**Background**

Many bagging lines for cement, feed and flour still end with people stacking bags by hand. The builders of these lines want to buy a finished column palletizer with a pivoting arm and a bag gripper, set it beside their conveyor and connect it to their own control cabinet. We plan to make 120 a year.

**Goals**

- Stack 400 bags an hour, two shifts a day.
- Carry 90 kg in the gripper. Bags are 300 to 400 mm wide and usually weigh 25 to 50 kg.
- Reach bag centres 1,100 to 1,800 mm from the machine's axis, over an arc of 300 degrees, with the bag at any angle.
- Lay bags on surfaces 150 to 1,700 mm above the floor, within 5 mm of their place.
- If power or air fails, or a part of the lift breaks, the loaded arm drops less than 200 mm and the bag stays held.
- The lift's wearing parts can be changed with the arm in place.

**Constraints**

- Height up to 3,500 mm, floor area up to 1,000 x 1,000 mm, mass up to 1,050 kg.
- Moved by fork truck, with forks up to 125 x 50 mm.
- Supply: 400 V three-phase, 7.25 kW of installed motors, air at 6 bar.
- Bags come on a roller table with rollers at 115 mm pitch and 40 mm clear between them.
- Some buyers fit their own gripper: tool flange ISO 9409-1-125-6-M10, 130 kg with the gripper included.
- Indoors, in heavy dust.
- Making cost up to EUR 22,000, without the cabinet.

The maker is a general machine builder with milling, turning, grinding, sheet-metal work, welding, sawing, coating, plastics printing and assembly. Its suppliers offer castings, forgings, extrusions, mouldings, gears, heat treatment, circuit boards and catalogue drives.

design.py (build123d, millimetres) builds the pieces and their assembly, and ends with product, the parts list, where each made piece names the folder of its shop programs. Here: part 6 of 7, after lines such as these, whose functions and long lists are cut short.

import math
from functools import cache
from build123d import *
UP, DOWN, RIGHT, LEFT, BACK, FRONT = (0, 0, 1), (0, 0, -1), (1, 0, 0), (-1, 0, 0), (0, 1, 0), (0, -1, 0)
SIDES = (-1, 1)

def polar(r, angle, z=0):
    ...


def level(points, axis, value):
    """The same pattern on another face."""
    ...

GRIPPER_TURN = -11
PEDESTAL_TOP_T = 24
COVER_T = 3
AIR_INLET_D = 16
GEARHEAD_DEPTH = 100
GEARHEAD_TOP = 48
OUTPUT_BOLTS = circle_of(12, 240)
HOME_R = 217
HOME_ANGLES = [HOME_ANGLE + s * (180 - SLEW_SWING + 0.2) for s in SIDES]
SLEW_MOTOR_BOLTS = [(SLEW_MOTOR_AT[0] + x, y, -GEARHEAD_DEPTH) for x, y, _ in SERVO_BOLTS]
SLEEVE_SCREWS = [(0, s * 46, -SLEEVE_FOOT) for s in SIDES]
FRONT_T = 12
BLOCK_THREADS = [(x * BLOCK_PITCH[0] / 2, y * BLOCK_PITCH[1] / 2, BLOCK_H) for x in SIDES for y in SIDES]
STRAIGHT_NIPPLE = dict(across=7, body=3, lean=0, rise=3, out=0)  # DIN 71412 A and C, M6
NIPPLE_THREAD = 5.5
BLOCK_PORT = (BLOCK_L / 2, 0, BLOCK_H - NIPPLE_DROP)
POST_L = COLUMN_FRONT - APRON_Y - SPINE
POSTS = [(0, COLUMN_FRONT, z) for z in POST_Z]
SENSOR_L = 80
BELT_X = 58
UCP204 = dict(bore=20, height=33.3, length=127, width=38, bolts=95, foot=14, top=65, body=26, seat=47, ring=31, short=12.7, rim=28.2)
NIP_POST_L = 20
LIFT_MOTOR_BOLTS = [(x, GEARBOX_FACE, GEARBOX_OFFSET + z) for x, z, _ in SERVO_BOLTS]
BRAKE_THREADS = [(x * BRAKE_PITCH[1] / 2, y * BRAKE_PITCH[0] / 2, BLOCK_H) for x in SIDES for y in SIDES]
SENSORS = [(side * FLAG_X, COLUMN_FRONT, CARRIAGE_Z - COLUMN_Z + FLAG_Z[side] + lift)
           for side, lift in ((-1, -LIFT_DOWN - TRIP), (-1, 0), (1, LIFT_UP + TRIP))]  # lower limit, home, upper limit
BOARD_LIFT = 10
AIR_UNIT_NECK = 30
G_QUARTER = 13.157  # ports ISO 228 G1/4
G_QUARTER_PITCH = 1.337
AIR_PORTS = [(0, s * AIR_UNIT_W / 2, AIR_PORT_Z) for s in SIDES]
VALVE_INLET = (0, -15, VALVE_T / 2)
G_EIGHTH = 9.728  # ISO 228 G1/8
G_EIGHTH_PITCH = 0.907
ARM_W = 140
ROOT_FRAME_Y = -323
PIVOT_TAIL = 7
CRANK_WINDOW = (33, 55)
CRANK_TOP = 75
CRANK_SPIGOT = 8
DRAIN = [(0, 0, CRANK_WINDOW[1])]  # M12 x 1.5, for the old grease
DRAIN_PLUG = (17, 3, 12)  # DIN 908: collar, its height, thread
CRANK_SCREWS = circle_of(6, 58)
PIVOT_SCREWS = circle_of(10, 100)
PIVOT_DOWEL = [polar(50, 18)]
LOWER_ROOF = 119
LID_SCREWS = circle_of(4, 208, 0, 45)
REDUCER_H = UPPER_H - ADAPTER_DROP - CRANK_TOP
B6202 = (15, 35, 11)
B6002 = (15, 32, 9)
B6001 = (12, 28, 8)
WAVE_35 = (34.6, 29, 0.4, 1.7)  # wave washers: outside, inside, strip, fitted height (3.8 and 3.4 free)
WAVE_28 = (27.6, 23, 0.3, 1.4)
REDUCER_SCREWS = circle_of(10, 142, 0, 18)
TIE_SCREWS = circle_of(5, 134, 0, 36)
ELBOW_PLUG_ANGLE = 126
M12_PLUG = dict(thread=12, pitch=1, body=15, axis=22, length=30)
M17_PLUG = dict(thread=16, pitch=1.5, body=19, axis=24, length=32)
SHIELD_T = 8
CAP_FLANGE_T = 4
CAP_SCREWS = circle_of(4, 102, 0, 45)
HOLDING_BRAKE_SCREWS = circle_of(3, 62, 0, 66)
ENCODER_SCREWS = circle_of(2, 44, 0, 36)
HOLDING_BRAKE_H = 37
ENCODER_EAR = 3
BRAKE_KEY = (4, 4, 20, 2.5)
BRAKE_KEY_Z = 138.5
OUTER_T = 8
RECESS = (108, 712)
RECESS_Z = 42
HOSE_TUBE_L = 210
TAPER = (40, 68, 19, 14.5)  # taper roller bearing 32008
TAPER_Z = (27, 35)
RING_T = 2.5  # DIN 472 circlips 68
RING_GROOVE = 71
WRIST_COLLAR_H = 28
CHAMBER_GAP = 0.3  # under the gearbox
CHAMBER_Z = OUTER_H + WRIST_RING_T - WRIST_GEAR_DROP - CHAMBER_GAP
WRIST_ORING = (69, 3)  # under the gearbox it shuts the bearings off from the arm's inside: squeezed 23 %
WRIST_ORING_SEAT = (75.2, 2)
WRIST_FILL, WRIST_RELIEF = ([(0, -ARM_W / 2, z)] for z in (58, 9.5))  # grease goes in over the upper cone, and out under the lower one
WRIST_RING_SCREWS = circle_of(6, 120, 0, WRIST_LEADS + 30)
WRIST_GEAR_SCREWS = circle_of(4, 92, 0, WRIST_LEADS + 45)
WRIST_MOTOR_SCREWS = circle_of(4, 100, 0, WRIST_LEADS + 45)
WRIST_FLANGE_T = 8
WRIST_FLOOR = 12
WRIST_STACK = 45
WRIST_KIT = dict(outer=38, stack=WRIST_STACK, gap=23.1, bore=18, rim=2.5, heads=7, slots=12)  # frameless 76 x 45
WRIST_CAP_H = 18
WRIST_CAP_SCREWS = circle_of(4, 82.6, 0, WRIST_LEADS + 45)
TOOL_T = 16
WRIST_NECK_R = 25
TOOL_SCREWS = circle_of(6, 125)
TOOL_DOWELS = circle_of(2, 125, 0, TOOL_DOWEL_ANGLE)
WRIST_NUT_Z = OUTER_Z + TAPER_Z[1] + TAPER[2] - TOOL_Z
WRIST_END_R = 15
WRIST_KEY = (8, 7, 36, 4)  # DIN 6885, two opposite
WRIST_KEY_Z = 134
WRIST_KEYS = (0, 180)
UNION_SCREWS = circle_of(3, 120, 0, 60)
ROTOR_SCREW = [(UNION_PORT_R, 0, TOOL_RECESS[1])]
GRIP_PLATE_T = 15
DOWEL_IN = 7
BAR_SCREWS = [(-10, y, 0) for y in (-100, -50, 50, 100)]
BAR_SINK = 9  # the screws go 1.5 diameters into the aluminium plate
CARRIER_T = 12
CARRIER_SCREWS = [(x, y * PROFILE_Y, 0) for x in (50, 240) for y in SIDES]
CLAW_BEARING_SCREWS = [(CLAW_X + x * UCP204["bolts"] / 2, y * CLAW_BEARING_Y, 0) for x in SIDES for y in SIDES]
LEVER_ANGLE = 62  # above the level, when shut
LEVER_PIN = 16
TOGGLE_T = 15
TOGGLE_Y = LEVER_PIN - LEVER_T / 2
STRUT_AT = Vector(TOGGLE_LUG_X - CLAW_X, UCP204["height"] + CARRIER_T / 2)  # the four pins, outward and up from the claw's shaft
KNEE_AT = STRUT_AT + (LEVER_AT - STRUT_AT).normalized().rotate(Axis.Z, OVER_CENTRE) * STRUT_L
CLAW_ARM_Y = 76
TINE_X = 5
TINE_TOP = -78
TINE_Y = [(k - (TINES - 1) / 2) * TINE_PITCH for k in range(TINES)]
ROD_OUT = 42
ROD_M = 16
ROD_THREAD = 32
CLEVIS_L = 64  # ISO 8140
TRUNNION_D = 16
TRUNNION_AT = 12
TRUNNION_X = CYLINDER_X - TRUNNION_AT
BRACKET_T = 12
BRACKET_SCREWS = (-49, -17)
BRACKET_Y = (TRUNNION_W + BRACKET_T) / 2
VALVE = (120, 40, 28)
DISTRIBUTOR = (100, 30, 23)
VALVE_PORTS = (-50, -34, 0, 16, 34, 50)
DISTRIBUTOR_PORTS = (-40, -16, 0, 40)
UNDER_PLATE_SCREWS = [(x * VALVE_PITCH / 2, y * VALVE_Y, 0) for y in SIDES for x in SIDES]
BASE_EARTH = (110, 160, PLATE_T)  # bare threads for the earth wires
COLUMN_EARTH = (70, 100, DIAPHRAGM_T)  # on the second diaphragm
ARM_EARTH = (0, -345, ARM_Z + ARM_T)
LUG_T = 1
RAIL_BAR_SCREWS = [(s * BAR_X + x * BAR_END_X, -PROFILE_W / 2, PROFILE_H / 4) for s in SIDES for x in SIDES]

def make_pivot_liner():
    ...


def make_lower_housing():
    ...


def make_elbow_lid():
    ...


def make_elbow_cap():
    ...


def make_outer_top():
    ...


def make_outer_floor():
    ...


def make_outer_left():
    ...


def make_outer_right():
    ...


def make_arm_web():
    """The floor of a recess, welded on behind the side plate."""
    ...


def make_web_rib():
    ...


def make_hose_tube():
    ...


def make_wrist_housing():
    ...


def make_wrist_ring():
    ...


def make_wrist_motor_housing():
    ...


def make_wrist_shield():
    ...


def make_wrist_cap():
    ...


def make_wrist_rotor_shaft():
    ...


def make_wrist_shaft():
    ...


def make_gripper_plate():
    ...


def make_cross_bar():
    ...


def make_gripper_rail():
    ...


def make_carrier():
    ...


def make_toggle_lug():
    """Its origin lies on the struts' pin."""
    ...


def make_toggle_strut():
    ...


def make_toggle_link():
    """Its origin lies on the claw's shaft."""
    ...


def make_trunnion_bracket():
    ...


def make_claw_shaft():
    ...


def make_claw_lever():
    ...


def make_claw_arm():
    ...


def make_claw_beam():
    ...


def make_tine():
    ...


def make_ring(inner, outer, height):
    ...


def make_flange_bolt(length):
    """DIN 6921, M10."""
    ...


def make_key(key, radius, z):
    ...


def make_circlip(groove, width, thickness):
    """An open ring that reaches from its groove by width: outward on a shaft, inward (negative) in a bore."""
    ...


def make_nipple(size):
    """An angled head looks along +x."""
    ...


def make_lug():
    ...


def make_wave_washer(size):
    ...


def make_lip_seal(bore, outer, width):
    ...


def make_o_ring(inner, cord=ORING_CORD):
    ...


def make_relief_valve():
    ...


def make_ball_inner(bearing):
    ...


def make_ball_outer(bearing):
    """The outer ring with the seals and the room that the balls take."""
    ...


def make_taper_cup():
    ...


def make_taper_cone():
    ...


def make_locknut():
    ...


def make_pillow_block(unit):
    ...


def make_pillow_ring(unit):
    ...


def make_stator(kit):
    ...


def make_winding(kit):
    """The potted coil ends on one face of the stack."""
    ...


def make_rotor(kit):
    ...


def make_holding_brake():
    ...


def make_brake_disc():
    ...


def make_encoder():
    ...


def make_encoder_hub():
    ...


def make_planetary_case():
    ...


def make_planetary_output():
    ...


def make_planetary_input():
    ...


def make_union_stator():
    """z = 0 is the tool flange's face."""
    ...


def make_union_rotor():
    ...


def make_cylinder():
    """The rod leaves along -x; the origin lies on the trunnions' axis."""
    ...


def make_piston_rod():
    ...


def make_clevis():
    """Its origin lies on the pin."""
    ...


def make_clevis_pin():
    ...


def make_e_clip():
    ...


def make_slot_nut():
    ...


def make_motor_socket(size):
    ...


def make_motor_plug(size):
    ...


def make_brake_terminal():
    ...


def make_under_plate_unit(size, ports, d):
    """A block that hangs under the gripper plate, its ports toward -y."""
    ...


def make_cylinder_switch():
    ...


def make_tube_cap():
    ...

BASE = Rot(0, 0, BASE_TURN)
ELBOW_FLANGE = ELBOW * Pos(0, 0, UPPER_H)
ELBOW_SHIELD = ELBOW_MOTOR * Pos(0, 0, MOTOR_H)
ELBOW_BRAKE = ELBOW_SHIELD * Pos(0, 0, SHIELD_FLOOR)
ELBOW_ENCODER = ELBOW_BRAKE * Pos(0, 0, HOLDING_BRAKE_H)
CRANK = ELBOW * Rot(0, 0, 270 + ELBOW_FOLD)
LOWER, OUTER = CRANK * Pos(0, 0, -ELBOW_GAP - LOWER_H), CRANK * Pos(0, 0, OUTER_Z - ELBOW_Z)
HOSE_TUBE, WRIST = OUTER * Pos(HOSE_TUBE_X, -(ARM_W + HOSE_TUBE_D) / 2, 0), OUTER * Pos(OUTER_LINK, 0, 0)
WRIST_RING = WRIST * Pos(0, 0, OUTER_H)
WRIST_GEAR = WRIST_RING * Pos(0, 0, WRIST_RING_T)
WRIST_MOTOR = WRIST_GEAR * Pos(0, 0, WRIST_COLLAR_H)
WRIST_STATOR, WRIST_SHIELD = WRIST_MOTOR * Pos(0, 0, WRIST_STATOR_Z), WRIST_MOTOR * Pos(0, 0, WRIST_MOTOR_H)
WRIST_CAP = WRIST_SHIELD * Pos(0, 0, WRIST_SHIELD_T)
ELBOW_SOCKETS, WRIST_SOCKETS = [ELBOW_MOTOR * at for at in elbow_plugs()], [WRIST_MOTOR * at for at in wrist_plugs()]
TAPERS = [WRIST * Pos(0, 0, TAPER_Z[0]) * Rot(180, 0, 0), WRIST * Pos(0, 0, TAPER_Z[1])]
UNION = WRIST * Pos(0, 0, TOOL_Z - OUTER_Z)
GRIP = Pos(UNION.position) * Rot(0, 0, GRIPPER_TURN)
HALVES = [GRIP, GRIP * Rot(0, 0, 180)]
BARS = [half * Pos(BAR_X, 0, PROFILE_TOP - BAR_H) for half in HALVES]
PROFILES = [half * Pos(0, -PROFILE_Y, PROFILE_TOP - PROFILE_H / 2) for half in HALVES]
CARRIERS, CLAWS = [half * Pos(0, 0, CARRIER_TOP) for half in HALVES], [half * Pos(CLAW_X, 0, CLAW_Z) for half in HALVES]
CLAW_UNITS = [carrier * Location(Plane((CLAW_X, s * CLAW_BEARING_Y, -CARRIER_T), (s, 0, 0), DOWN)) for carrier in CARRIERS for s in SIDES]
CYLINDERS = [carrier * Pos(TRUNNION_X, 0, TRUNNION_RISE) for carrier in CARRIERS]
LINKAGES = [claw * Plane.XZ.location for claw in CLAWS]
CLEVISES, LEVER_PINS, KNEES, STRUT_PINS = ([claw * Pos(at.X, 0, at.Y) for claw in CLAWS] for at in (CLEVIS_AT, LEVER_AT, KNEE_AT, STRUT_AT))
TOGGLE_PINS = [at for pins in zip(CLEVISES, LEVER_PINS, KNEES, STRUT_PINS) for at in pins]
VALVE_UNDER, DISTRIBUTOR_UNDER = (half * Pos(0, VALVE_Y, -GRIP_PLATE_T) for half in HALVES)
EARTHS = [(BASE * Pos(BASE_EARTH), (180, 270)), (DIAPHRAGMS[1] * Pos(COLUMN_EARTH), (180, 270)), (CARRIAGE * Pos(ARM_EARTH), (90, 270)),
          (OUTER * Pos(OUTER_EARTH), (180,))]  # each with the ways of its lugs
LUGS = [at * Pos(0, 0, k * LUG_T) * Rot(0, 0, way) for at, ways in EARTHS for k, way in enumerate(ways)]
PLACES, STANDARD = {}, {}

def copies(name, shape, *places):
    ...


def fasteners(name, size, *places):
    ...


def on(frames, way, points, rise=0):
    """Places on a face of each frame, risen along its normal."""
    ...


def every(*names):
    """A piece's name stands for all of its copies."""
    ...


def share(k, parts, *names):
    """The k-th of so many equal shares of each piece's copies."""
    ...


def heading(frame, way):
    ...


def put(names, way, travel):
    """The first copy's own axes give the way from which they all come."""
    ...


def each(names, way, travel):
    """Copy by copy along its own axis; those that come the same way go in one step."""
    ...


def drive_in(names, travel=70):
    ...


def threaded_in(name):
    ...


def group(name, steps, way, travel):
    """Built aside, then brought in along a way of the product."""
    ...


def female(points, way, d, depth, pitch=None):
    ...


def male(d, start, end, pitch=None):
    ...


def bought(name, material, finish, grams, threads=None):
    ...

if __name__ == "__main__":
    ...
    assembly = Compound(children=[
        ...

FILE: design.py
        *copies("Elbow tail bearing ring", make_ball_inner(B6202), ELBOW_SHIELD * Pos(0, 0, -1 - B6202[2])),  # Elbow tail bearing ring
        *copies("Elbow wave washer", make_wave_washer(WAVE_35), ELBOW_SHIELD * Pos(0, 0, -1)),  # Elbow wave washer
        *fasteners("Tie screw", "ISO4762 M6x120", *on(ELBOW_SHIELD, UP, TIE_SCREWS, SHIELD_T - 5)),  # Tie screw
        *copies("Elbow brake", make_holding_brake(), ELBOW_BRAKE),  # Elbow brake
        *copies("Elbow brake terminal", make_brake_terminal(), ELBOW_ENCODER * Rot(0, 0, ELBOW_PLUG_ANGLE + 9)),  # Elbow brake terminal
        *copies("Elbow brake disc", make_brake_disc(), ELBOW_BRAKE),  # Elbow brake disc
        *copies("Brake key", make_key(BRAKE_KEY, 6, BRAKE_KEY_Z), ELBOW_FLANGE),  # Brake key
        *fasteners("Elbow brake screw", "ISO4762 M4x45", *on(ELBOW_ENCODER, UP, HOLDING_BRAKE_SCREWS)),  # Elbow brake screw
        *copies("Encoder", make_encoder(), ELBOW_ENCODER, WRIST_CAP),  # Encoder
        *copies("Encoder hub", make_encoder_hub(), ELBOW_ENCODER, WRIST_CAP),  # Encoder hub
        *fasteners("Encoder screw", "ISO4762 M3x8", *on([ELBOW_ENCODER, WRIST_CAP], UP, ENCODER_SCREWS, ENCODER_EAR)),  # Encoder screw
        *copies("Elbow cap", make_elbow_cap(), ELBOW_BRAKE),  # Elbow cap
        *fasteners("Elbow cap screw", "ISO4762 M4x12", *on(ELBOW_BRAKE, UP, CAP_SCREWS, CAP_FLANGE_T)),  # Elbow cap screw
        *copies("Elbow socket", make_motor_socket(M17_PLUG), ELBOW_SOCKETS[0]),  # Elbow socket
        *copies("Elbow plug", make_motor_plug(M17_PLUG), ELBOW_SOCKETS[0]),  # Elbow plug
        *copies("Encoder socket", make_motor_socket(M12_PLUG), ELBOW_SOCKETS[1], WRIST_SOCKETS[1]),  # Encoder socket
        *copies("Encoder plug", make_motor_plug(M12_PLUG), ELBOW_SOCKETS[1], WRIST_SOCKETS[1]),  # Encoder plug
        *copies("Lower housing", make_lower_housing(), LOWER),  # Lower housing
        *fasteners("Pivot screw", "ISO4762 M10x35", *on(LOWER, DOWN, level(PIVOT_SCREWS, "z", LOWER_ROOF))),  # Pivot screw
        *fasteners("Pivot dowel", "ISO2338 8x24", *on(CRANK, DOWN, PIVOT_DOWEL, PIVOT_TAIL - 10)),  # Pivot dowel
        *copies("Pivot liner", make_pivot_liner(), CRANK),  # Pivot liner
        *copies("Elbow lid", make_elbow_lid(), LOWER),  # Elbow lid
        *fasteners("Lid screw", "ISO7380 M5x10", *on(LOWER, DOWN, LID_SCREWS, COVER_T)),  # Lid screw
        *copies("Outer floor", make_outer_floor(), OUTER),  # Outer floor
        *copies("Outer left", make_outer_left(), OUTER),  # Outer left
        *copies("Outer right", make_outer_right(), OUTER),  # Outer right
        *copies("Outer top", make_outer_top(), OUTER),  # Outer top
        *copies("Arm web", make_arm_web(), *[OUTER * Location(Plane((sum(RECESS) / 2, s * (ARM_W / 2 - OUTER_T), RECESS_Z), RIGHT, (0, -s, 0))) for s in SIDES]),  # Arm web
        *copies("Web rib", make_web_rib(), *[web * Rot(180, 0, 0) for web in PLACES["Arm web"]]),  # Web rib
        *copies("Hose tube", make_hose_tube(), HOSE_TUBE),  # Hose tube
        *copies("Hose tube cap", make_tube_cap(), HOSE_TUBE * Pos(0, 0, HOSE_TUBE_L)),  # Hose tube cap
        *copies("Wrist housing", make_wrist_housing(), WRIST),  # Wrist housing
        *copies("Wrist circlip", make_circlip(RING_GROOVE, -6, RING_T), WRIST * Pos(0, 0, TAPER_Z[0]), WRIST * Pos(0, 0, TAPER_Z[1] - RING_T)),  # Wrist circlip
        *copies("Wrist bearing", make_taper_cup(), *TAPERS),  # Wrist bearing
        *copies("Wrist bearing ring", make_taper_cone(), *TAPERS),  # Wrist bearing ring
        *copies("Wrist seal", make_lip_seal(2 * WRIST_NECK_R, TAPER[1], 7), WRIST),  # Wrist seal
        *copies("Wrist gearbox seal", make_o_ring(*WRIST_ORING), WRIST * Pos(0, 0, CHAMBER_Z + (CHAMBER_GAP - WRIST_ORING_SEAT[1]) / 2)),  # Wrist gearbox seal
        *copies("Wrist nipple", make_nipple(STRAIGHT_NIPPLE), *on(WRIST, FRONT, WRIST_FILL)),  # Wrist nipple
        *copies("Relief valve", make_relief_valve(), *on(WRIST, FRONT, WRIST_RELIEF)),  # Relief valve
        *copies("Wrist shaft", make_wrist_shaft(), GRIP),  # Wrist shaft
        *copies("Wrist key", make_key(WRIST_KEY, WRIST_END_R, WRIST_KEY_Z), *[GRIP * Rot(0, 0, angle) for angle in WRIST_KEYS]),  # Wrist key
        *copies("Wrist locknut", make_locknut(), GRIP * Pos(0, 0, WRIST_NUT_Z)),  # Wrist locknut
        *copies("Rotary union", make_union_stator(), UNION),  # Rotary union
        *copies("Rotary union rotor", make_union_rotor(), GRIP),  # Rotary union rotor
        *fasteners("Union screw", "ISO4762 M5x30", *on(UNION, DOWN, level(UNION_SCREWS, "z", TOOL_T + 12))),  # Union screw
        *fasteners("Union rotor screw", "ISO10642 M4x16", *on(GRIP, DOWN, ROTOR_SCREW)),  # Union rotor screw
        *copies("Wrist ring", make_wrist_ring(), WRIST_RING),  # Wrist ring
        *fasteners("Wrist ring screw", "ISO4762 M6x20", *on(WRIST_GEAR, UP, WRIST_RING_SCREWS)),  # Wrist ring screw
        *copies("Wrist gearbox case", make_planetary_case(), WRIST_GEAR),  # Wrist gearbox case
        *copies("Wrist gearbox output", make_planetary_output(), Pos(WRIST_GEAR.position) * Rot(0, 0, GRIPPER_TURN)),  # Wrist gearbox output
        *copies("Wrist gearbox input", make_planetary_input(), WRIST_GEAR),  # Wrist gearbox input
        *fasteners("Wrist gearbox screw", "ISO4762 M5x25", *on(WRIST_RING, DOWN, WRIST_GEAR_SCREWS, 4)),  # Wrist gearbox screw
        *copies("Wrist motor housing", make_wrist_motor_housing(), WRIST_MOTOR),  # Wrist motor housing
        *fasteners("Wrist motor screw", "ISO4762 M4x16", *on(WRIST_MOTOR, UP, WRIST_MOTOR_SCREWS, WRIST_FLANGE_T)),  # Wrist motor screw
        *copies("Motor socket", make_motor_socket(M12_PLUG), WRIST_SOCKETS[0]),  # Motor socket
        *copies("Motor plug", make_motor_plug(M12_PLUG), WRIST_SOCKETS[0]),  # Motor plug
        *copies("Wrist drive bearing", make_ball_outer(B6002), WRIST_MOTOR * Pos(0, 0, WRIST_FLOOR - B6002[2])),  # Wrist drive bearing
        *copies("Wrist drive bearing ring", make_ball_inner(B6002), WRIST_MOTOR * Pos(0, 0, WRIST_FLOOR - B6002[2])),  # Wrist drive bearing ring
        *copies("Wrist rotor shaft", make_wrist_rotor_shaft(), WRIST_MOTOR),  # Wrist rotor shaft
        *copies("Wrist stator", make_stator(WRIST_KIT), WRIST_STATOR),  # Wrist stator
        *copies("Wrist winding", make_winding(WRIST_KIT), WRIST_STATOR * Rot(180, 0, 0), WRIST_STATOR * Pos(0, 0, WRIST_STACK)),  # Wrist winding
        *copies("Wrist rotor", make_rotor(WRIST_KIT), WRIST_STATOR),  # Wrist rotor
        *copies("Wrist shield", make_wrist_shield(), WRIST_SHIELD),  # Wrist shield
        *copies("Wrist tail bearing", make_ball_outer(B6001), WRIST_SHIELD * Pos(0, 0, 1 - B6001[2])),  # Wrist tail bearing
        *copies("Wrist tail bearing ring", make_ball_inner(B6001), WRIST_SHIELD * Pos(0, 0, 1 - B6001[2])),  # Wrist tail bearing ring
        *copies("Wrist wave washer", make_wave_washer(WAVE_28), WRIST_SHIELD * Pos(0, 0, 1)),  # Wrist wave washer
        *copies("Wrist cap", make_wrist_cap(), WRIST_CAP),  # Wrist cap
        *fasteners("Wrist cap screw", "ISO7380 M3x30", *on(WRIST_CAP, UP, WRIST_CAP_SCREWS, WRIST_CAP_H)),  # Wrist cap screw
        *copies("Gripper plate", make_gripper_plate(), GRIP),  # Gripper plate
        *fasteners("Tool screw", "ISO4762 M10x30", *on(GRIP, DOWN, TOOL_SCREWS, GRIP_PLATE_T)),  # Tool screw
        *fasteners("Tool dowel", "ISO2338 10x20", *on(GRIP, DOWN, TOOL_DOWELS, DOWEL_IN - 20)),  # Tool dowel
        *copies("Cross bar", make_cross_bar(), *BARS),  # Cross bar
        *fasteners("Cross bar screw", "ISO4762 M6x30", *on(BARS, DOWN, BAR_SCREWS, -BAR_SINK)),  # Cross bar screw
        *copies("Gripper rail", make_gripper_rail(), *PROFILES),  # Gripper rail
        *fasteners("Gripper rail screw", "ISO4762 M6x35", *on(PROFILES, FRONT, RAIL_BAR_SCREWS, -9.5)),  # Gripper rail screw
        *copies("Claw valve", make_under_plate_unit(VALVE, VALVE_PORTS, 12), VALVE_UNDER),  # Claw valve
        *fasteners("Claw valve screw", "ISO4762 M4x35", *on(GRIP, DOWN, UNDER_PLATE_SCREWS[2:], GRIP_PLATE_T + VALVE[2])),  # Claw valve screw
        *copies("Distributor", make_under_plate_unit(DISTRIBUTOR, DISTRIBUTOR_PORTS, 10), DISTRIBUTOR_UNDER),  # Distributor
        *fasteners("Distributor screw", "ISO4762 M4x30", *on(GRIP, DOWN, UNDER_PLATE_SCREWS[:2], GRIP_PLATE_T + DISTRIBUTOR[2])),  # Distributor screw
        *copies("Carrier", make_carrier(), *CARRIERS),  # Carrier
        *copies("Toggle lug", make_toggle_lug(), *[at * Pos(STRUT_AT) for at in LINKAGES]),  # Toggle lug
        *copies("Slot nut", make_slot_nut(), *[carrier * Pos(at) for carrier in CARRIERS for at in CARRIER_SCREWS]),  # Slot nut
        *fasteners("Carrier screw", "ISO4762 M6x20", *on(CARRIERS, DOWN, CARRIER_SCREWS, CARRIER_T)),  # Carrier screw
        *copies("Claw bearing", make_pillow_block(UCP204), *CLAW_UNITS),  # Claw bearing
        *copies("Claw bearing ring", make_pillow_ring(UCP204), *CLAW_UNITS),  # Claw bearing ring
        *copies("Claw bearing bolt", make_flange_bolt(25), *on(CARRIERS, DOWN, CLAW_BEARING_SCREWS, CARRIER_T + UCP204["foot"])),  # Claw bearing bolt
        *copies("Claw shaft", make_claw_shaft(), *on(CLAWS, BACK, [(0, 0, 0)])),  # Claw shaft
        *copies("Claw lever", make_claw_lever(), *[at * Pos(0, 0, s * TOGGLE_Y) * Rot(0, 0, LEVER_ANGLE) for at in LINKAGES for s in SIDES]),  # Claw lever
        *copies("Claw arm", make_claw_arm(), *[claw * Pos(0, s * CLAW_ARM_Y, 0) for claw in CLAWS for s in SIDES]),  # Claw arm
        *copies("Claw beam", make_claw_beam(), *CLAWS),  # Claw beam
        *copies("Tine", make_tine(), *[claw * Pos(TINE_X, y, TINE_TOP) for claw in CLAWS for y in TINE_Y]),  # Tine

        *copies("Toggle link", make_toggle_link(), *LINKAGES),  # Toggle link
        *copies("Toggle strut", make_toggle_strut(), *[at * Pos(0, 0, s * TOGGLE_Y) * Location(Plane(STRUT_AT, KNEE_AT - STRUT_AT, UP)) for at in LINKAGES for s in SIDES]),  # Toggle strut
        *copies("Toggle bush", make_ring(LEVER_PIN, LEVER_PIN + 2, TOGGLE_T), *on(TOGGLE_PINS, BACK, [(0, -TOGGLE_T / 2, 0)])),  # Toggle bush
        *copies("Cylinder", make_cylinder(), *CYLINDERS),  # Cylinder
        *copies("Piston rod", make_piston_rod(), *CYLINDERS),  # Piston rod
        *copies("Cylinder switch", make_cylinder_switch(), *CYLINDERS),  # Cylinder switch
        *copies("Trunnion bracket", make_trunnion_bracket(), *[at * Pos(0, s * BRACKET_Y, 0) for at in CYLINDERS for s in SIDES]),  # Trunnion bracket
        *copies("Trunnion bush", make_ring(TRUNNION_D, TRUNNION_D + 2, BRACKET_T), *on(list(PLACES["Trunnion bracket"]), BACK, [(0, -BRACKET_T / 2, 0)])),  # Trunnion bush
        *fasteners("Bracket screw", "ISO4762 M6x20", *on(CARRIERS, DOWN, [(TRUNNION_X + x, s * BRACKET_Y, 0) for s in SIDES for x in BRACKET_SCREWS], CARRIER_T)),  # Bracket screw
        *copies("Clevis", make_clevis(), *CLEVISES),  # Clevis
        *fasteners("Rod nut", "ISO4035 M16x1.5", *on(CLEVISES, RIGHT, [(CLEVIS_L, 0, 0)])),  # Rod nut
        *copies("Clevis pin", make_clevis_pin(), *on(TOGGLE_PINS, BACK, [(0, 0, 0)])),  # Clevis pin
        *copies("Pin clip", make_e_clip(), *on(TOGGLE_PINS, BACK, [(0, -LEVER_PIN - 1.4, 0)])),  # Pin clip
        *copies("Earth lug", make_lug(), *LUGS),  # Earth lug
        *fasteners("Earth screw", "ISO4762 M6x8", *[at * Pos(0, 0, len(ways) * LUG_T) for at, ways in EARTHS]),  # Earth screw
    ])

    BLACK, WHITE, GOLD, GREY = "#1b1b1d paint", "#e8e9ea paint", "#b08a32 paint", "#a9abad paint"
    S235, S355, C45, ALLOY = "mild steel S235", "structural steel S355", "steel C45", "aluminium 6061-T6"
    MADE = [
        (S235, BLACK, "Floor plate, Pedestal front, Pedestal rear, Pedestal top, Fork pocket, Connector plate, Motor hatch, Turntable, Front cover, Cover spine, Side guard, Head plate, Head cheek, Buffer bar, Switch lug, Hood wrap, Hood side, Hood floor, Carrier, Toggle lug, Trunnion bracket"),
        (S235, WHITE, "Foot flange, Column left, Column right, Column front, Diaphragm, Harness pipe, Belt tube, Top flange, Rail pad, Jack bar, Idler slide, Jack lug, Idler pad, Column hatch, Nip guard, Elbow lid"),
        (S235, GOLD, "Slew cover, Chain guide, Box tray, Box shell, Box back, Box top"),
        (S235, GREY, "Outlet flange, Outlet tube, Outlet gusset"),
        (S235, "blackened steel", "Torque sleeve"),
        (S355, GOLD, "Carriage plate, Left cheek, Right cheek, Left saddle, Right saddle, Buffer pad"),
        (S355, WHITE, "Root flange, Inner floor, Inner left, Inner right, Inner top, Neck floor, Neck side, Neck top, Rib, Gusset, Chain duct, Stop plate, Elbow stop, Upper housing"),
        (S355, WHITE, "Lower housing, Outer floor, Outer left, Outer right, Outer top, Arm web, Web rib, Wrist housing"),
        ("stainless steel 304", "stainless steel", "Hose tube"),
        (S355, BLACK, "Slew stop, Stop nose, Claw shaft, Claw lever, Claw arm, Claw beam, Tine, Toggle link, Toggle strut"),
        (C45, "blackened steel", "Idler shaft, Head shaft, Retainer, Clamp plate, Elbow rotor shaft, Wrist rotor shaft"),
        ("alloy steel 42CrMo4", "blackened steel", "Slew dog, Crank, Wrist shaft"),
        (ALLOY, "anodised aluminium", "Shaft cap, Clamp block, Elbow flange, Elbow shield, Wrist ring, Wrist shield, Cross bar"),
        (ALLOY, BLACK, "Elbow cap, Gripper plate"),
        (ALLOY, GOLD, "Arm lid, Root lid"),
        (ALLOY, "#b9a77e paint", "Wrist motor housing"),
        (ALLOY, "#b4e6b0 paint", "Wrist cap"),
        ("aluminium 6063-T6", "anodised aluminium", "Gripper rail"),
        ("aluminium 6063-T6", BLACK, "Elbow motor housing"),
        ("PA12", "black plastic", "Chain head, Chain foot, Pivot liner, Slew sleeve"),
        ("FR4", "green", "IO board"),
    ]
    FINE_THREADS = {
        "Pedestal top": {"threads": female([polar(HOME_R, angle, PEDESTAL_TOP_T) for angle in HOME_ANGLES], UP, 8, PEDESTAL_TOP_T, 1)},
        "Column front": {"threads": female(SENSORS, FRONT, 8, FRONT_T, 1) + female(POSTS, FRONT, 8, FRONT_T)},
        "Crank": {"threads": female(DRAIN, DOWN, 12, CRANK_TOP + CRANK_SPIGOT - CRANK_WINDOW[1], 1.5)},
    }
    STEEL, BRIGHT, BALLS, RUBBER = "steel", "bright steel", "bearing steel 100Cr6", "black rubber"
    GEARHEAD, GEARBOX = "hollow-shaft cycloidal reducer size 200C with main bearings, 156:1, 1960 N m, input with clamp hub", "hollow-shaft hypoid gearbox, bore 35, 40:1, 500 N m, shaft-mounted with torque lug, input with clamp hub"
    REDUCER, PLANETARY = "cycloidal reducer size 42, component set without main bearings, sealed output, 121:1, 412 N m", "planetary gearbox 80, 50:1, 110 N m, clamp hub at the input, sealed hollow output 30 with two keyways"
    SLEW_SERVO, LIFT_SERVO = "AC servo motor 130, 400 V 2 kW, 9.5 N m, with brake and absolute encoder", "AC servo motor 130, 400 V 3 kW, 9.5 N m, with 20 N m brake and absolute encoder"
    ELBOW_FRAMELESS, WRIST_FRAMELESS = "frameless torque motor 115 x 50, bore 72, 8.2 N m", "frameless servo motor 76 x 45, bore 36, 2.4 N m"
    ROLLER, CONE = "crossed roller bearing RB12025, 120 x 180 x 25, with grease groove and holes", "taper roller bearing 32008 X"
    P204, P205, F207 = "pillow block bearing P204 with clamp collar, shaft 20", "pillow block bearing P205 with clamp collar, shaft 25", "flanged bearing F207 with clamp collar, shaft 35"
    HOLDING, ENCODER = "spring-applied servo brake 9 N m, 24 V, bore 12, 80 x 37, flange", "absolute multi-turn encoder 36, 5 V, 17 bit, clamp hub 8"
    FEED_THROUGH, AIR_CYLINDER = "rotary union with slip ring, bore 50, one air way and six tracks 24 V 2 A", "round air cylinder 50 x 80, magnetic piston, front trunnions, adjustable end cushioning 20 long, 1180 N at 6 bar"
    SPRINGY = {"flexible": True}
    PROXIMITY = bought("inductive proximity switch M8 x 1, 80 long, range 4, 24 V PNP", "stainless steel", BRIGHT, 20, male(8, 0, -SENSOR_L, 1))
    DAMPER = bought("profile damper 40 x 35, stroke 16, 115 J, stud M8", "TPU", RUBBER, 55, male(8, 0, -14))
    NIPPLE = bought("grease nipple M6, DIN 71412 A, straight", "zinc steel", "zinc steel", 3, male(6, 0, -NIPPLE_THREAD))
    TWIST_ENTRY = bought("slit rubber cable entry with strain relief, for a 56 mm bore, fourteen lines", "rubber", RUBBER, 23) | SPRINGY

    def connector(name, size, grams):
        """A panel socket and the angled plug on it."""
        d, pitch = size["thread"], size["pitch"]
        return (bought(f"circular connector {name}, panel, front mount", "brass", "nickel", grams[0], male(d, 0, -7, pitch) + male(d, 4, 13, 1)),
                bought(f"circular connector plug {name}, angled, wired on site", "PA6", "black plastic", grams[1], female([(0, 0, 5)], DOWN, d, 8, 1)))

    BOUGHT = {
        "Power socket": bought("modular heavy-duty panel socket size 24B, 12 poles 690 V 40 A with earth and 12 poles 10 A, keyed", "aluminium", GREY, 330),
        "Signal socket": bought("heavy-duty panel socket size 24B, 64 poles 250 V 10 A, keyed", "aluminium", GREY, 330),
        "Air inlet": bought("bulkhead air coupling M16 x 1.5 for 10 mm hose", "brass", "nickel", 55, male(AIR_INLET_D, 0, -22, 1.5)),
        "Slew gearhead case": bought(GEARHEAD, "ductile iron", BLACK, 41000,
                                     female(SLEW_MOTOR_BOLTS, DOWN, 8, 18) + female(level(SLEEVE_SCREWS, "z", -GEARHEAD_DEPTH), DOWN, 6, 12)),
        "Slew gearhead output": bought(GEARHEAD, STEEL, BRIGHT, 27000, female(level(OUTPUT_BOLTS, "z", GEARHEAD_TOP), UP, 12, 28)),
        "Slew gearhead input": bought(GEARHEAD, STEEL, BRIGHT, 340),
        "Slew motor": bought(SLEW_SERVO, "aluminium, steel and copper", BLACK, 10500),
        "Slew motor shaft": bought(SLEW_SERVO, STEEL, BRIGHT, 290),
        "Stop buffer": bought("polyurethane buffer block 40 x 50 x 25, 95 Shore A", "TPU", "white rubber", 60),
        "Bolt cap": bought("barbed cover cap for a 20 mm counterbore", "LDPE", "white plastic", 0.5) | SPRINGY,
        "Key hole cap": bought("barbed cover cap for a 14 mm hole", "LDPE", "#b08a32 plastic", 0.3) | SPRINGY,
        "Root cap": bought("barbed cover cap for an 11 mm hole", "LDPE", "white plastic", 0.2) | SPRINGY,
        "Home switch": PROXIMITY,
        "Lift switch": PROXIMITY,
        "Belt switch": bought("position switch 30 x 50 x 16 with sprung roller lever, ball-bearing roller 22, 10 N, 24 V DC 2 A", "zinc alloy", GREY, 95),
        "Rail": bought("profile rail 35, 2350 long, holes at 80", STEEL, "ground steel", 14800),
        "Guide block": bought("long ball carriage for profile rail 35, low, 60.2 kN", STEEL, "ground steel", 1600,
                              female(BLOCK_THREADS, UP, 8, 12) + female([BLOCK_PORT], RIGHT, 6, 8)),
        "Block nipple": bought("grease nipple M6, DIN 71412 C, 90 degrees", "zinc steel", "zinc steel", 8.3, male(6, 0, -NIPPLE_THREAD)),
        "Elbow nipple": NIPPLE,
        "Wrist nipple": NIPPLE,
        "Relief valve": bought("grease relief fitting M6, opens at 0.3 bar", "zinc steel", "zinc steel", 3, male(6, 0, -NIPPLE_THREAD)),
        "Rail brake": bought("rail brake for profile rail 35, spring closed, opens at 5.5 bar, 2800 N", STEEL, "nickel", 900,
                             female(BRAKE_THREADS, UP, 8, 12)),
        "Idler pulley": bought("timing pulley HTD 8M, 60 teeth, 30 mm belt, with taper clamp bush 25", "cast iron", "blackened steel", 2700),
        "Head pulley": bought("timing pulley HTD 8M, 60 teeth, 30 mm belt, with taper clamp bush 35, keyway", "cast iron", "blackened steel", 2600),
        "Belt": bought("timing belt HTD 8M, 30 wide, polyurethane 92 Shore A with steel cords for 4750 N, open, 5010 long, both ends in the clamp", "TPU", RUBBER, 625)
            | SPRINGY,
        "Idler bearing": bought(P205, "cast iron", "green paint", 720),
        "Idler bearing ring": bought(P205, BALLS, BRIGHT, 100),
        "Head bearing": bought(F207, "cast iron", "green paint", 1284),
        "Head bearing ring": bought(F207, BALLS, BRIGHT, 216),
        "Claw bearing": bought(P204, "cast iron", BLACK, 588),
        "Claw bearing ring": bought(P204, BALLS, BRIGHT, 72),
        "Cover post": bought("male-female hexagon standoff M8 x 65 + 10, 13 across flats, steel", STEEL, "zinc steel", 72,
                             male(8, 0, -10) + female([(0, 0, POST_L)], UP, 8, 17.5)),
        "Nip guard post": bought("male-female hexagon standoff M6 x 20 + 10, 10 across flats, steel", STEEL, "zinc steel", 13,
                                 male(6, 0, -10) + female([(0, 0, NIP_POST_L)], UP, 6, 13)),
        "Cover glide": bought("polyethylene glide 20 x 6, stud M6", "HDPE", "black plastic", 3.5, male(6, 0, -8)),
        "Torque bush": bought("rubber ring for a torque arm, 40 x 18 x 22, 70 Shore A", "rubber", RUBBER, 26),
        "Root lid seal": bought("closed-cell sponge rubber gasket 110 x 124 x 1.5, opening 92 x 88", "rubber", RUBBER, 5),
        "Arm lid seal": bought("closed-cell sponge rubber gasket 100 x 110 x 1.5, opening 62 x 66", "rubber", RUBBER, 6.2),
        "Torque washer": bought("large washer ISO 7093, 13 x 37 x 3", STEEL, "zinc steel", 22),
        "Sleeve washer": bought("large washer ISO 7093, 6.4 x 18 x 1.6", STEEL, "zinc steel", 2.8),
        "Board post": bought("brass board post M3 x 10, stud 4", "brass", "brass", 2, male(3, 0, -4) + female([(0, 0, BOARD_LIFT)], UP, 3, 6.5)),
        "Top buffer": DAMPER,
        "Bottom buffer": DAMPER,
        "Turntable dowel": bought("diamond locating pin 10 x 40, straight, hardened, shank p6, relieved end g6", BALLS, "ground steel", 20),
        "Crank dowel": bought("diamond locating pin 8 x 20, straight, hardened, shank p6, relieved end g6", BALLS, "ground steel", 6.3),
        "Head key": bought("parallel key 10 x 8 x 160, DIN 6885 form A", C45, BRIGHT, 99),
        "Elbow key": bought("parallel key 6 x 6 x 22, DIN 6885 form A", C45, BRIGHT, 5.9),
        "Brake key": bought("parallel key 4 x 4 x 20, DIN 6885 form A", C45, BRIGHT, 2.4),
        "Wrist key": bought("parallel key 8 x 7 x 36, DIN 6885 form A", C45, BRIGHT, 15),
        "Lift gearbox case": bought(GEARBOX, "aluminium", GREY, 9000, female(LIFT_MOTOR_BOLTS, BACK, 8, 18)),
        "Lift gearbox output": bought(GEARBOX, STEEL, BRIGHT, 2200),
        "Lift gearbox input": bought(GEARBOX, STEEL, BRIGHT, 760),
        "Lift motor": bought(LIFT_SERVO, "aluminium, steel and copper", BLACK, 12500),
        "Lift motor shaft": bought(LIFT_SERVO, STEEL, BRIGHT, 290),
        "Cap circlip": bought("circlip DIN 471 for a shaft of 40", "spring steel", "blackened spring steel", 6),
        "Wrist circlip": bought("circlip DIN 472 for a bore of 68", "spring steel", "blackened spring steel", 20),
        "Chain link": bought("energy chain link, 54 pitch, 40 x 40 inside, bend radius 100", "PA6-GF30", "black plastic", 70),
        "Box grommet": bought("rubber grommet for a 38 mm hole, 38 x 30, 2 mm panel", "rubber", RUBBER, 4.5) | SPRINGY,
        "Arm grommet": bought("rubber grommet for a 38 mm hole, 38 x 30, 6 mm panel", "rubber", RUBBER, 6.5) | SPRINGY,
        "Neck grommet": bought("rubber grommet for a 16 mm hole, 16 x 12, 6 mm panel", "rubber", RUBBER, 1.7) | SPRINGY,
        "Tray grommet": bought("rubber grommet for a 14 mm hole, 14 x 10, 3 mm panel", "rubber", RUBBER, 1.2) | SPRINGY,
        "Hose grommet": bought("rubber grommet for a 9 mm hole, 9 x 5, 3 mm panel", "rubber", RUBBER, 0.6) | SPRINGY,
        "Side plug": bought("blind rubber grommet for an 11 mm hole, 6 mm panel", "rubber", RUBBER, 1.5) | SPRINGY,
        "Head entry": bought("slit rubber cable entry with strain relief, for a 40 mm hole, four lines", "rubber", RUBBER, 24) | SPRINGY,
        "Outlet entry": bought("slit rubber cable entry with strain relief, for a 38 mm hole, seven lines", "rubber", RUBBER, 19) | SPRINGY,
        "Duct entry": bought("slit rubber cable entry with strain relief, for a 44 mm hole, eight lines", "rubber", RUBBER, 13) | SPRINGY,
        "Elbow entry": bought("slit rubber cable entry with strain relief, for a 32 mm hole, five lines", "rubber", RUBBER, 8) | SPRINGY,
        "Sleeve entry": TWIST_ENTRY,
        "Pipe entry": TWIST_ENTRY,
        "Lead grommet": bought("rubber grommet for a 16 mm hole, 16 x 12, 8 mm panel", "rubber", RUBBER, 1.9) | SPRINGY,
        "Earth lug": bought("bare crimp ring terminal M6 for 4 to 6 mm2", "copper", "tin", 2.4),
        "Brake valve": bought("pneumatic solenoid valve 3/2, G1/8, 24 V DC 3 W, vented at rest, with two outlet fittings", "aluminium",
                              "anodised aluminium", 150, female([VALVE_INLET], FRONT, G_EIGHTH, 8, G_EIGHTH_PITCH)),
        "Air tee": bought("push-in branch tee for 10 and 8 mm hose, with a check valve in its G1/8 stud", "brass", "nickel", 45,
                          male(G_EIGHTH, 0, -6, G_EIGHTH_PITCH)),
        "Filter regulator": bought("air filter-regulator G1/4, 0.5 to 8 bar, with pressure switch 24 V", "aluminium", GREY, 370,
                                   male(AIR_UNIT_NECK, 0, 14, 1.5)
                                       + [thread for s, port in zip(SIDES, AIR_PORTS)
                                          for thread in female([port], (0, s, 0), G_QUARTER, 11, G_QUARTER_PITCH)]),
        "Air elbow": bought("long push-in swivel elbow G1/4 for 10 mm hose", "brass", "nickel", 38, male(G_QUARTER, 0, -8, G_QUARTER_PITCH)),
        "Regulator nut": bought("panel nut M30 x 1.5, 36 across flats, 7 thick", "aluminium", "aluminium", 8,
                                female([(0, 0, 7)], UP, AIR_UNIT_NECK, 7, 1.5)),
        "Elbow bearing": bought(ROLLER, BALLS, "ground steel", 1506),
        "Elbow bearing ring": bought(ROLLER, BALLS, "ground steel", 1114),
        "Elbow seal": bought("rotary shaft seal 135 x 150 x 6, type A, nbr", "rubber", RUBBER, 28),
        "Rotor seal": bought("rotary shaft seal 20 x 35 x 7, type AS, nbr", "rubber", RUBBER, 7),
        "Wrist seal": bought("rotary shaft seal 50 x 68 x 7, type AS, nbr", "rubber", RUBBER, 18),
        "Elbow flange seal": {"bought": "ORING 100x1.8"},
        "Crank seal": {"bought": "ORING 37x1.8"},
        "Wrist gearbox seal": {"bought": "ORING 69x3"},
        "Drain plug": bought("screw plug DIN 908, M12 x 1.5", STEEL, "zinc steel", 14, male(12, 0, -DRAIN_PLUG[2], 1.5)),
        "Drain ring": bought("copper sealing ring DIN 7603 A, 12 x 16 x 1.5", "copper", "copper", 1.1),
        "Elbow wave washer": bought("wave spring washer for bearing 6202, 34.6 x 29 x 0.4, 60 N", "spring steel", "blackened spring steel", 0.88)
            | SPRINGY,
        "Wrist wave washer": bought("wave spring washer for bearing 6001, 27.6 x 23 x 0.3, 40 N", "spring steel", "blackened spring steel", 0.43)
            | SPRINGY,
        "Elbow reducer case": bought(REDUCER, STEEL, "blackened steel", 2900, female(level(REDUCER_SCREWS, "z", REDUCER_H), UP, 8, 17)),
        "Elbow reducer output": bought(REDUCER, STEEL, BRIGHT, 3200, female(CRANK_SCREWS, DOWN, 10, 19)),
        "Elbow reducer input": bought(REDUCER, STEEL, BRIGHT, 105),
        "Elbow stator": bought(ELBOW_FRAMELESS, "laminated silicon steel", STEEL, 1097),
        "Elbow winding": bought(ELBOW_FRAMELESS, "copper, potted", "copper", 185),
        "Elbow rotor": bought(ELBOW_FRAMELESS, "steel ring with neodymium magnets", "nickel", 640),
        "Wrist stator": bought(WRIST_FRAMELESS, "laminated silicon steel", STEEL, 750),
        "Wrist winding": bought(WRIST_FRAMELESS, "copper, potted", "copper", 100),
        "Wrist rotor": bought(WRIST_FRAMELESS, "steel ring with neodymium magnets", "nickel", 195),
        **{name + part: {"bought": "BEARING " + size}
           for name, size in (("Elbow drive bearing", "6204"), ("Elbow tail bearing", "6202"), ("Wrist drive bearing", "6002"),
                              ("Wrist tail bearing", "6001")) for part in ("", " ring")},
        "Elbow brake": bought(HOLDING, S235, "zinc steel", 1050, female(level(ENCODER_SCREWS, "z", HOLDING_BRAKE_H), UP, 3, 7)),
        "Elbow brake terminal": bought(HOLDING, "PA6", "white plastic", 1),
        "Elbow brake disc": bought(HOLDING, "steel hub, aluminium disc with linings", "black linings", 62),
        "Encoder": bought(ENCODER, "aluminium", "black plastic", 32),
        "Encoder hub": bought(ENCODER, "aluminium", "aluminium", 4),
        **dict(zip(("Elbow socket", "Elbow plug"), connector("M17, keyed, three phases 630 V 14 A, earth and brake pair", M17_PLUG, (30, 30)))),
        **dict(zip(("Motor socket", "Motor plug"), connector("M12, S-coded, three phases 630 V 12 A and earth", M12_PLUG, (16, 14)))),
        **dict(zip(("Encoder socket", "Encoder plug"), connector("M12, A-coded, 8 poles 30 V 2 A, shielded", M12_PLUG, (16, 14)))),
        "Hose tube cap": bought("ribbed tube end plug for tube dia. 32 x 1-2.5", "LDPE", "black plastic", 4.5) | SPRINGY,
        "Wrist bearing": bought(CONE, BALLS, "ground steel", 89),
        "Wrist bearing ring": bought(CONE, BALLS, "ground steel", 181),
        "Wrist locknut": bought("self-locking bearing nut KM8, M40 x 1.5", STEEL, BRIGHT, 85, female([(0, 0, 9)], UP, 40, 9, 1.5)),
        "Rotary union": bought(FEED_THROUGH, "aluminium", BLACK, 560),
        "Rotary union rotor": bought(FEED_THROUGH, "aluminium", BLACK, 520, female(level(ROTOR_SCREW, "z", TOOL_T), DOWN, 4, 12)),
        "Wrist gearbox case": bought(PLANETARY, STEEL, "#8d9aa8 paint", 2300,
                                     female(WRIST_GEAR_SCREWS, DOWN, 5, 11) + female(level(WRIST_MOTOR_SCREWS, "z", WRIST_COLLAR_H), UP, 4, 10)),
        "Wrist gearbox output": bought(PLANETARY, STEEL, BRIGHT, 390),
        "Wrist gearbox input": bought(PLANETARY, STEEL, BRIGHT, 90),
        "Claw valve": bought("pneumatic solenoid valve 5/2 on a sub-base, two coils 24 V DC 1.5 W, with supply check valve and fittings", "aluminium",
                             "black plastic", 280),
        "Distributor": bought("sensor and actuator distributor, three M8 ports, 24 V 2 A", "PA6", "black plastic", 95),
        "Slot nut": bought("slide-in T-slot nut, slot 8, M6", "mild steel", "zinc steel", 12, female([(0, 0, 0.4)], DOWN, 6, 7.2)),
        "Cylinder": bought(AIR_CYLINDER, "aluminium", "#7d7f82 paint", 850),
        "Piston rod": bought(AIR_CYLINDER, "chromed steel C45", "chrome", 480,
                             [{"male": True, "d": ROD_M, "pitch": 1.5, "from": [TRUNNION_AT - ROD_OUT, 0, 0],
                               "to": [TRUNNION_AT - ROD_OUT - ROD_THREAD, 0, 0]}]),
        "Cylinder switch": bought("magnetic cylinder switch for a slotted rail, 24 V PNP, with clamp screw", "PA6", "black plastic", 2),
        "Trunnion bush": bought("wrapped composite bush 16 x 18 x 12", "steel with bronze and PTFE", "bronze", 5),
        "Toggle bush": bought("wrapped composite bush 16 x 18 x 15", "steel with bronze and PTFE", "bronze", 6),
        "Clevis": bought("rod clevis ISO 8140, M16 x 1.5, pin 16", STEEL, "zinc steel", 270,
                         female([(CLEVIS_L, 0, 0)], RIGHT, ROD_M, ROD_THREAD, 1.5)),
        "Clevis pin": bought("clevis pin 16 x 36 with head and groove", STEEL, "zinc steel", 62),
        "Pin clip": {"bought": "DIN6799 12"},
        "Claw bearing bolt": bought("serrated hex flange bolt M10 x 25, DIN 6921", STEEL, "zinc steel", 30, male(10, 0, -25)),
    }

    def between(first, last):
        """The copies of all pieces from one to another in the assembly."""
        names = list(PLACES)
        return every(*names[names.index(first):names.index(last) + 1])

    def earthing(k):
        """The lugs and the screw of the k-th link's earth point."""
        return every("Earth lug")[2 * k:2 * k + 2] + [f"Earth screw-{k + 1}"]

    def bond(k, *path):
        return [{"put": [copy], "path": list(path)} for copy in earthing(k)]

    def pinned(k, n, *names):
        """What belongs to the n-th pin of the k-th claw: the clevis's, the levers', the knee's or the lug's."""
        return share(4 * k + n, 8, *(names or ("Clevis pin", "Pin clip")))

    BODIES = {
        "slew rotor": every("Slew gearhead input", "Slew motor shaft"),
        "head shaft": every("Head shaft", "Head key", "Head pulley", "Head bearing ring", "Lift gearbox output"),
        "lift rotor": every("Lift gearbox input", "Lift motor shaft"),
        "idler": every("Idler shaft", "Idler pulley", "Idler bearing ring"),
        **{f"link {k + 1}": [link] for k, link in enumerate(every("Chain link"))},
        "elbow rotor": every("Elbow reducer input", "Elbow drive bearing ring", "Elbow rotor shaft", "Elbow key", "Input gear screw", "Elbow rotor",
                             "Elbow tail bearing ring", "Elbow brake disc", "Brake key", "Encoder hub-1"),
        "wrist rotor": every("Wrist gearbox input", "Wrist drive bearing ring", "Wrist rotor shaft", "Wrist rotor", "Wrist tail bearing ring",
                             "Encoder hub-2"),
        **{f"claw {k + 1}": share(k, 2, "Claw bearing ring", "Claw shaft", "Claw lever", "Claw arm", "Claw beam", "Tine") + pinned(k, 1) for k in range(2)},
        **{f"toggle {k + 1}": share(k, 2, "Toggle link") + share(k, 2, "Toggle bush")[:3] for k in range(2)},
        **{f"strut {k + 1}": share(k, 2, "Toggle strut") + pinned(k, 2) + pinned(k, 3) for k in range(2)},
        **{f"cylinder {k + 1}": share(k, 2, "Cylinder", "Cylinder switch") for k in range(2)},
        **{f"rod {k + 1}": share(k, 2, "Piston rod", "Rod nut", "Clevis") + pinned(k, 0) for k in range(2)},
    }
    for body, members in (
        ("gripper", every("Wrist bearing ring", "Wrist shaft", "Wrist key", "Wrist locknut", "Rotary union rotor", "Union rotor screw",
                          "Wrist gearbox output") + between("Gripper plate", "Pin clip")),
        ("outer arm", every("Elbow bearing ring", "Crank", "Crank screw", "Crank dowel", "Crank seal", "Drain ring", "Drain plug", "Elbow reducer output")
         + share(1, 2, "Encoder", "Encoder screw", "Encoder socket", "Encoder plug", "Elbow entry", "Arm lid screw")
         + every("Arm lid")[1:] + every("Arm lid seal")[1:] + earthing(3) + between("Lower housing", "Wrist cap screw")),
        ("carriage", every("Guide block", "Block nipple", "Rail brake", "Chain foot", "Chain foot insert", "Chain foot screw") + earthing(2)
         + between("Carriage plate", "Encoder plug")),
        ("column", every("Slew gearhead output") + earthing(1) + between("Turntable", "Guide screw")),
    ):
        taken = {copy for others in BODIES.values() for copy in others}
        BODIES[body] = [copy for copy in members if copy not in taken]

    def claw_module(k):
        def of(*names):
            return share(k, 2, *names)

        def pair(n, *names):
            return share(2 * k + n, 4, *names)

        def pin(n):
            return put(pinned(k, n, "Clevis pin"), UP, 45) + put(pinned(k, n, "Pin clip"), LEFT, 25)

        claw = group(f"claw {k + 1}", put(of("Claw shaft"), UP, 1) + put(pair(0, "Claw lever"), DOWN, 140) + put(pair(1, "Claw lever"), UP, 140)
                     + put(pair(0, "Claw arm"), FRONT, 90) + put(pair(1, "Claw arm"), BACK, 90) + put(of("Claw beam"), LEFT, 50)
                     + put(of("Tine"), DOWN, 160) + [step for n in range(2) for step in put(pair(n, "Claw bearing", "Claw bearing ring"), FRONT, 60)],
                     heading(HALVES[k], RIGHT), 1)
        claw[1] = {"put": claw[1]["put"], "path": [heading(HALVES[k], (0, 0, -140))]}
        cylinder = put(of("Cylinder", "Piston rod"), UP, 1) + put(of("Cylinder switch"), FRONT, 20) + each(of("Rod nut"), DOWN,
            40) + put(of("Clevis"), LEFT, 40)
        for n, way in enumerate((FRONT, BACK)):
            cylinder += group(f"bracket {2 * k + n + 1}", put(pair(n, "Trunnion bracket"), UP, 1) + put(pair(n, "Trunnion bush"), UP, 20),
                              heading(HALVES[k], way), 30)
        toggle = group(f"toggle {k + 1}", put(of("Toggle link"), UP, 1) + drive_in(of("Toggle bush")[:3], 20), UP, 60)
        return group(f"claw module {k + 1}",
                     put(of("Carrier"), UP, 1) + put(of("Toggle lug"), RIGHT, 30) + drive_in(pinned(k, 3, "Toggle bush"), 20)
                     + claw + drive_in(of("Claw bearing bolt"), 30) + toggle + pin(1) + put(of("Toggle strut"), BACK, 50) + pin(2) + pin(3)
                     + group(f"cylinder {k + 1}", cylinder, heading(HALVES[k], RIGHT), 80) + drive_in(of("Bracket screw"), 30) + pin(0), DOWN, 120)

    ORDER = [
        {"put": every("Floor plate")}, *put("Pedestal front", UP, 50), *put("Pedestal rear", UP, 350), *put("Fork pocket", UP, 350),
        *put("Pedestal top", UP, 50), *bond(0, [0, 0, 60], heading(BASE, (-BASE_EARTH[0], -BASE_EARTH[1], 0)), [0, 0, 350]),
        *group("slew drive", put("Slew gearhead case, Slew gearhead output, Slew gearhead input", UP, 1)
               + put("Slew motor, Slew motor shaft", DOWN, 60) + drive_in("Slew motor screw", 240)
               + put("Slew sleeve", DOWN, 220) + drive_in("Sleeve washer, Sleeve screw", 240) + put("Sleeve entry", DOWN, 30), UP, 350),
        *drive_in("Gearhead dowel, Gearhead bolt"), *group("slew stop", put("Slew stop", UP, 1) + put("Stop nose", UP, 20), UP, 60),
        *drive_in("Stop washer, Stop bolt"),
        *drive_in("Home switch, Home switch nut", 100),
        *group("turntable", put("Turntable", UP, 1) + drive_in("Turntable dowel, Slew dog, Foot dowel"), UP, 60), *drive_in("Turntable bolt"),
        *put("Slew cover", UP, 120), *drive_in("Slew cover screw"),
        *group("column", put("Foot flange", UP, 1) + put("Column front", UP, 50) + put("Jack bar", FRONT, 60) + put("Diaphragm", BACK, 300)
               + put("Harness pipe", UP, 1200) + put("Belt tube", UP, 1500)
               + put("Top flange", BACK, 300) + put("Column left", LEFT, 200) + put("Column right", RIGHT, 200) + put("Rail pad", UP, 150)
               + put("Rail", UP, 150) + drive_in("Rail screw", 130) + put(["Guide block-1", "Guide block-3"], LEFT, 2400)
               + put("Rail brake", RIGHT, 2400) + put(["Guide block-2", "Guide block-4"], RIGHT, 2400) + drive_in("Block nipple", 20)
               + group("idler slide", put("Idler slide", UP, 1) + put("Jack lug", FRONT, 30) + put("Idler pad", BACK, 30)
                       + group("idler", put("Idler shaft", UP, 1)
                               + [step for k in range(2) for step in put(share(k, 2, "Idler bearing", "Idler bearing ring"), BACK, 120)]
                               + put(["Idler pulley-1"], DOWN, 60) + put(["Idler pulley-2"], UP, 60), BACK, 120)
                       + drive_in("Idler washer, Idler bolt", 60), FRONT, 220)
               + drive_in("Slide washer, Slide bolt", 60) + drive_in("Jack screw", 110)
               + drive_in("Lift switch, Lift switch nut, Cover post, Nip guard post", 110) + put("Nip guard", FRONT, 80) + drive_in("Nip guard screw")
               + drive_in("Lead grommet, Pipe entry, Head entry-2", 30) + bond(1, [0, 0, 100], [-COLUMN_EARTH[0], 0, 0], [0, 150, 0]), UP, 60),
        *drive_in("Foot bolt"), *drive_in("Bolt cap", 20),
        *group("carriage", put("Carriage plate", UP, 1)
               + [step for k, side in enumerate(("Left", "Right"))
                  for step in group(f"saddle {k + 1}", put(f"{side} cheek", UP, 1) + put(f"{side} saddle", BACK, 80)
                                    + put(share(k, 2, "Buffer pad"), DOWN, 30), BACK, 80)]
               + [{"put": every("Cover glide"), "path": [[0, -9, 0], [0, 0, 100]]}] + put("Clamp block", BACK, 60)
               + drive_in("Switch flag, Bottom buffer"), FRONT, 300),
        *drive_in("Block screw"), *drive_in("Head dowel"),
        *group("head", put("Head plate", UP, 1) + put("Head cheek, Switch lug", UP, 50) + put("Buffer bar", FRONT, 50)
               + drive_in("Top buffer, Head entry-1") + put("Belt switch", UP, 60) + drive_in("Belt switch screw", 30), UP, 60),
        *drive_in("Head bolt", 350), *put("Torque sleeve", UP, 70), *put(["Torque bush-1"], UP, 70),
        *group("lift drive", put("Head shaft", UP, 1) + put("Head key", RIGHT, 30)
               + put("Lift gearbox case, Lift gearbox output, Lift gearbox input", RIGHT, 250) + put(["Head pulley-1"], DOWN, 130)
               + put(["Head pulley-2"], UP, 130)
               + [step for k in range(2) for step in put(share(k, 2, "Head bearing", "Head bearing ring"), DOWN, 80)], UP, 350),
        *drive_in("Head bearing bolt"), *drive_in("Head bearing washer, Head bearing nut", 20),
        *put(["Torque bush-2"], UP, 70), *drive_in("Torque washer, Gearbox bolt", 320),
        *put("Lift motor, Lift motor shaft", DOWN, 150), *drive_in("Lift motor screw", 270),
        *threaded_in("Belt"),
        *[{"put": [copy], "path": [[0, 6, 0], [0, 0, 260], [-s * BELT_X, 0, 0], [0, -120, 0]]} for s, copy in zip(SIDES, every("Clamp plate"))],
        *drive_in("Clamp screw"), *drive_in("Key hole cap", 20),
        *[{"put": [copy], "path": [[4 * s, 0, 0], [0, 100, 0], [100 * s, 0, 0]]} for s, copy in zip(SIDES, every("Side guard"))], *drive_in("Guard screw"),
        *group("front cover", put("Front cover", UP, 1) + put("Cover spine", BACK, 50), UP, 1)[:1],
        {"put": ["@front cover"], "path": [[0, 0, 330], [0, -200, 0]]}, *drive_in("Cover screw"),
        *group("hood floor", put("Hood floor", UP, 1) + drive_in("Hood nut", 20), DOWN, 300), *drive_in("Hood floor screw", 150),
        *group("hood", put("Hood wrap", UP, 1) + put(["Hood side-1"], LEFT, 50) + put(["Hood side-2"], RIGHT, 50) + drive_in("Shaft cap")
               + each("Cap circlip", DOWN, 30), UP, 400), *drive_in("Hood screw"),
        *group("tray", put("Box tray", UP, 1) + drive_in("Box nut, Brake valve nut, Tray grommet, Hose grommet-1", 20) + drive_in("Board post", 30)
               + put("IO board", UP, 30) + drive_in("Board screw", 30) + group("valve unit", put("Brake valve", UP, 1) + drive_in("Air tee", 30), LEFT, 30)
               + drive_in("Brake valve screw", 40)
               + group("air unit", put("Filter regulator", UP, 1) + drive_in("Air elbow", 30), DOWN, 60) + put("Regulator nut", UP, 60), LEFT, 250),
        *drive_in("Tray screw", 250), *group("box",
                                             put("Box shell", UP, 1) + put("Box back", BACK, 50) + put("Box top", UP, 50)
                                                 + drive_in("Box grommet", 20), LEFT, 250), *drive_in("Box screw"),
        *drive_in("Root dowel"),
        *group("inner arm", put("Root flange", UP, 1) + each("Inner floor, Inner left, Inner right, Inner top", FRONT, 50)
               + each("Rib, Gusset", BACK, 120) + put("Chain duct", RIGHT, 120)
               + each("Neck floor, Neck side, Neck top", FRONT, 50) + put("Upper housing", FRONT, 150)
               + put("Stop plate", DOWN, 60) + put("Elbow stop", DOWN, 60) + drive_in("Stop buffer", 20)
               + drive_in("Arm grommet, Neck grommet, Side plug, Hose grommet-2", 30) + [{"put": ["Elbow entry-1"], "path": [[0, -70, 0], [0, 0, 150]]}]
               + bond(2, [0, 0, 40], [0, ROOT_FRAME_Y - ARM_EARTH[1], 0], [0, 0, 200])
               + [{"put": every("Duct entry"), "path": [[-30, 0, 0], [0, -30, 0], [0, 0, 120]]}], FRONT, 100),
        *drive_in("Root bolt"), *drive_in("Root cap", 20), *drive_in("Rim dowel"),
        *group("elbow drive", put("Elbow flange", UP, 1) + drive_in("Elbow nipple-1", 20) + put("Elbow flange seal", DOWN, 20) + put("Rotor seal", DOWN, 40)
               + group("elbow rotor", put("Elbow rotor shaft", UP, 1) + put("Elbow drive bearing, Elbow drive bearing ring", DOWN, 70)
                       + put("Elbow rotor", UP, 160) + put("Elbow tail bearing, Elbow tail bearing ring", UP, 90), UP, 80)
               + put("Elbow key", RIGHT, 110)
               + put("Elbow reducer case, Elbow reducer output, Elbow reducer input", DOWN, 70) + drive_in("Reducer screw", 180)
               + drive_in("Input gear screw")
               + group("crank", put("Crank", UP, 1) + drive_in("Crank dowel") + put("Crank seal", UP, 20) + drive_in("Drain ring, Drain plug", 90), DOWN, 40)
               + drive_in("Crank screw", 110)
               + group("elbow stator", put("Elbow motor housing", UP, 1) + put("Elbow stator, Elbow winding", UP, 110), UP, 180)
               + put("Brake key", RIGHT, 50) + put("Elbow wave washer", UP, 90) + put("Elbow shield", UP, 90)
               + drive_in("Tie screw", 180) + put("Elbow brake, Elbow brake terminal, Elbow brake disc", UP, 70) + drive_in("Elbow brake screw")
               + put(share(0, 2, "Encoder", "Encoder hub"), UP, 40) + drive_in(share(0, 2, "Encoder screw"))
               + put("Elbow cap", UP, 80) + drive_in("Elbow cap screw") + drive_in("Elbow socket, Encoder socket-1"), UP, 200),
        *put("Elbow bearing, Elbow bearing ring", DOWN, 80),
        *group("retainer", put("Retainer", UP, 1) + put("Elbow seal", UP, 20), DOWN, 60), *drive_in("Retainer screw, Pivot dowel"),
        *drive_in("Rim screw", 200), *drive_in("Elbow plug, Encoder plug-1, Elbow nipple-2", 30),
        *group("outer arm", put("Outer floor", UP, 1) + put("Outer left, Outer right", UP, 50) + drive_in("Arm web, Web rib", 30)
               + put("Outer top", UP, 50) + put("Lower housing", LEFT, 50)
               + put("Wrist housing", RIGHT, 50) + [{"put": ["Elbow entry-2"], "path": [heading(LOWER, (-70, 0, 0)), [0, 0, -150]]}]
               + put("Hose tube", FRONT, 50) + put("Hose tube cap", UP, 30) + bond(3, [0, 0, 130]), DOWN, 60),
        *drive_in("Pivot screw", 170), *put("Pivot liner", DOWN, 200), *put("Elbow lid", DOWN, 30), *drive_in("Lid screw"),
        *put(["Wrist circlip-1"], DOWN, 50), *put(["Wrist circlip-2"], UP, 100),
        *[step for k in range(2) for step in put(share(k, 2, "Wrist bearing", "Wrist bearing ring"), UP, 100)], *put("Wrist seal", DOWN, 30),
        *put("Rotary union, Rotary union rotor", DOWN, 30), *drive_in("Union screw"),
        *group("wrist shaft", put("Wrist shaft", UP, 1) + each("Wrist key", RIGHT, 80) + drive_in("Tool dowel"), DOWN, 170),
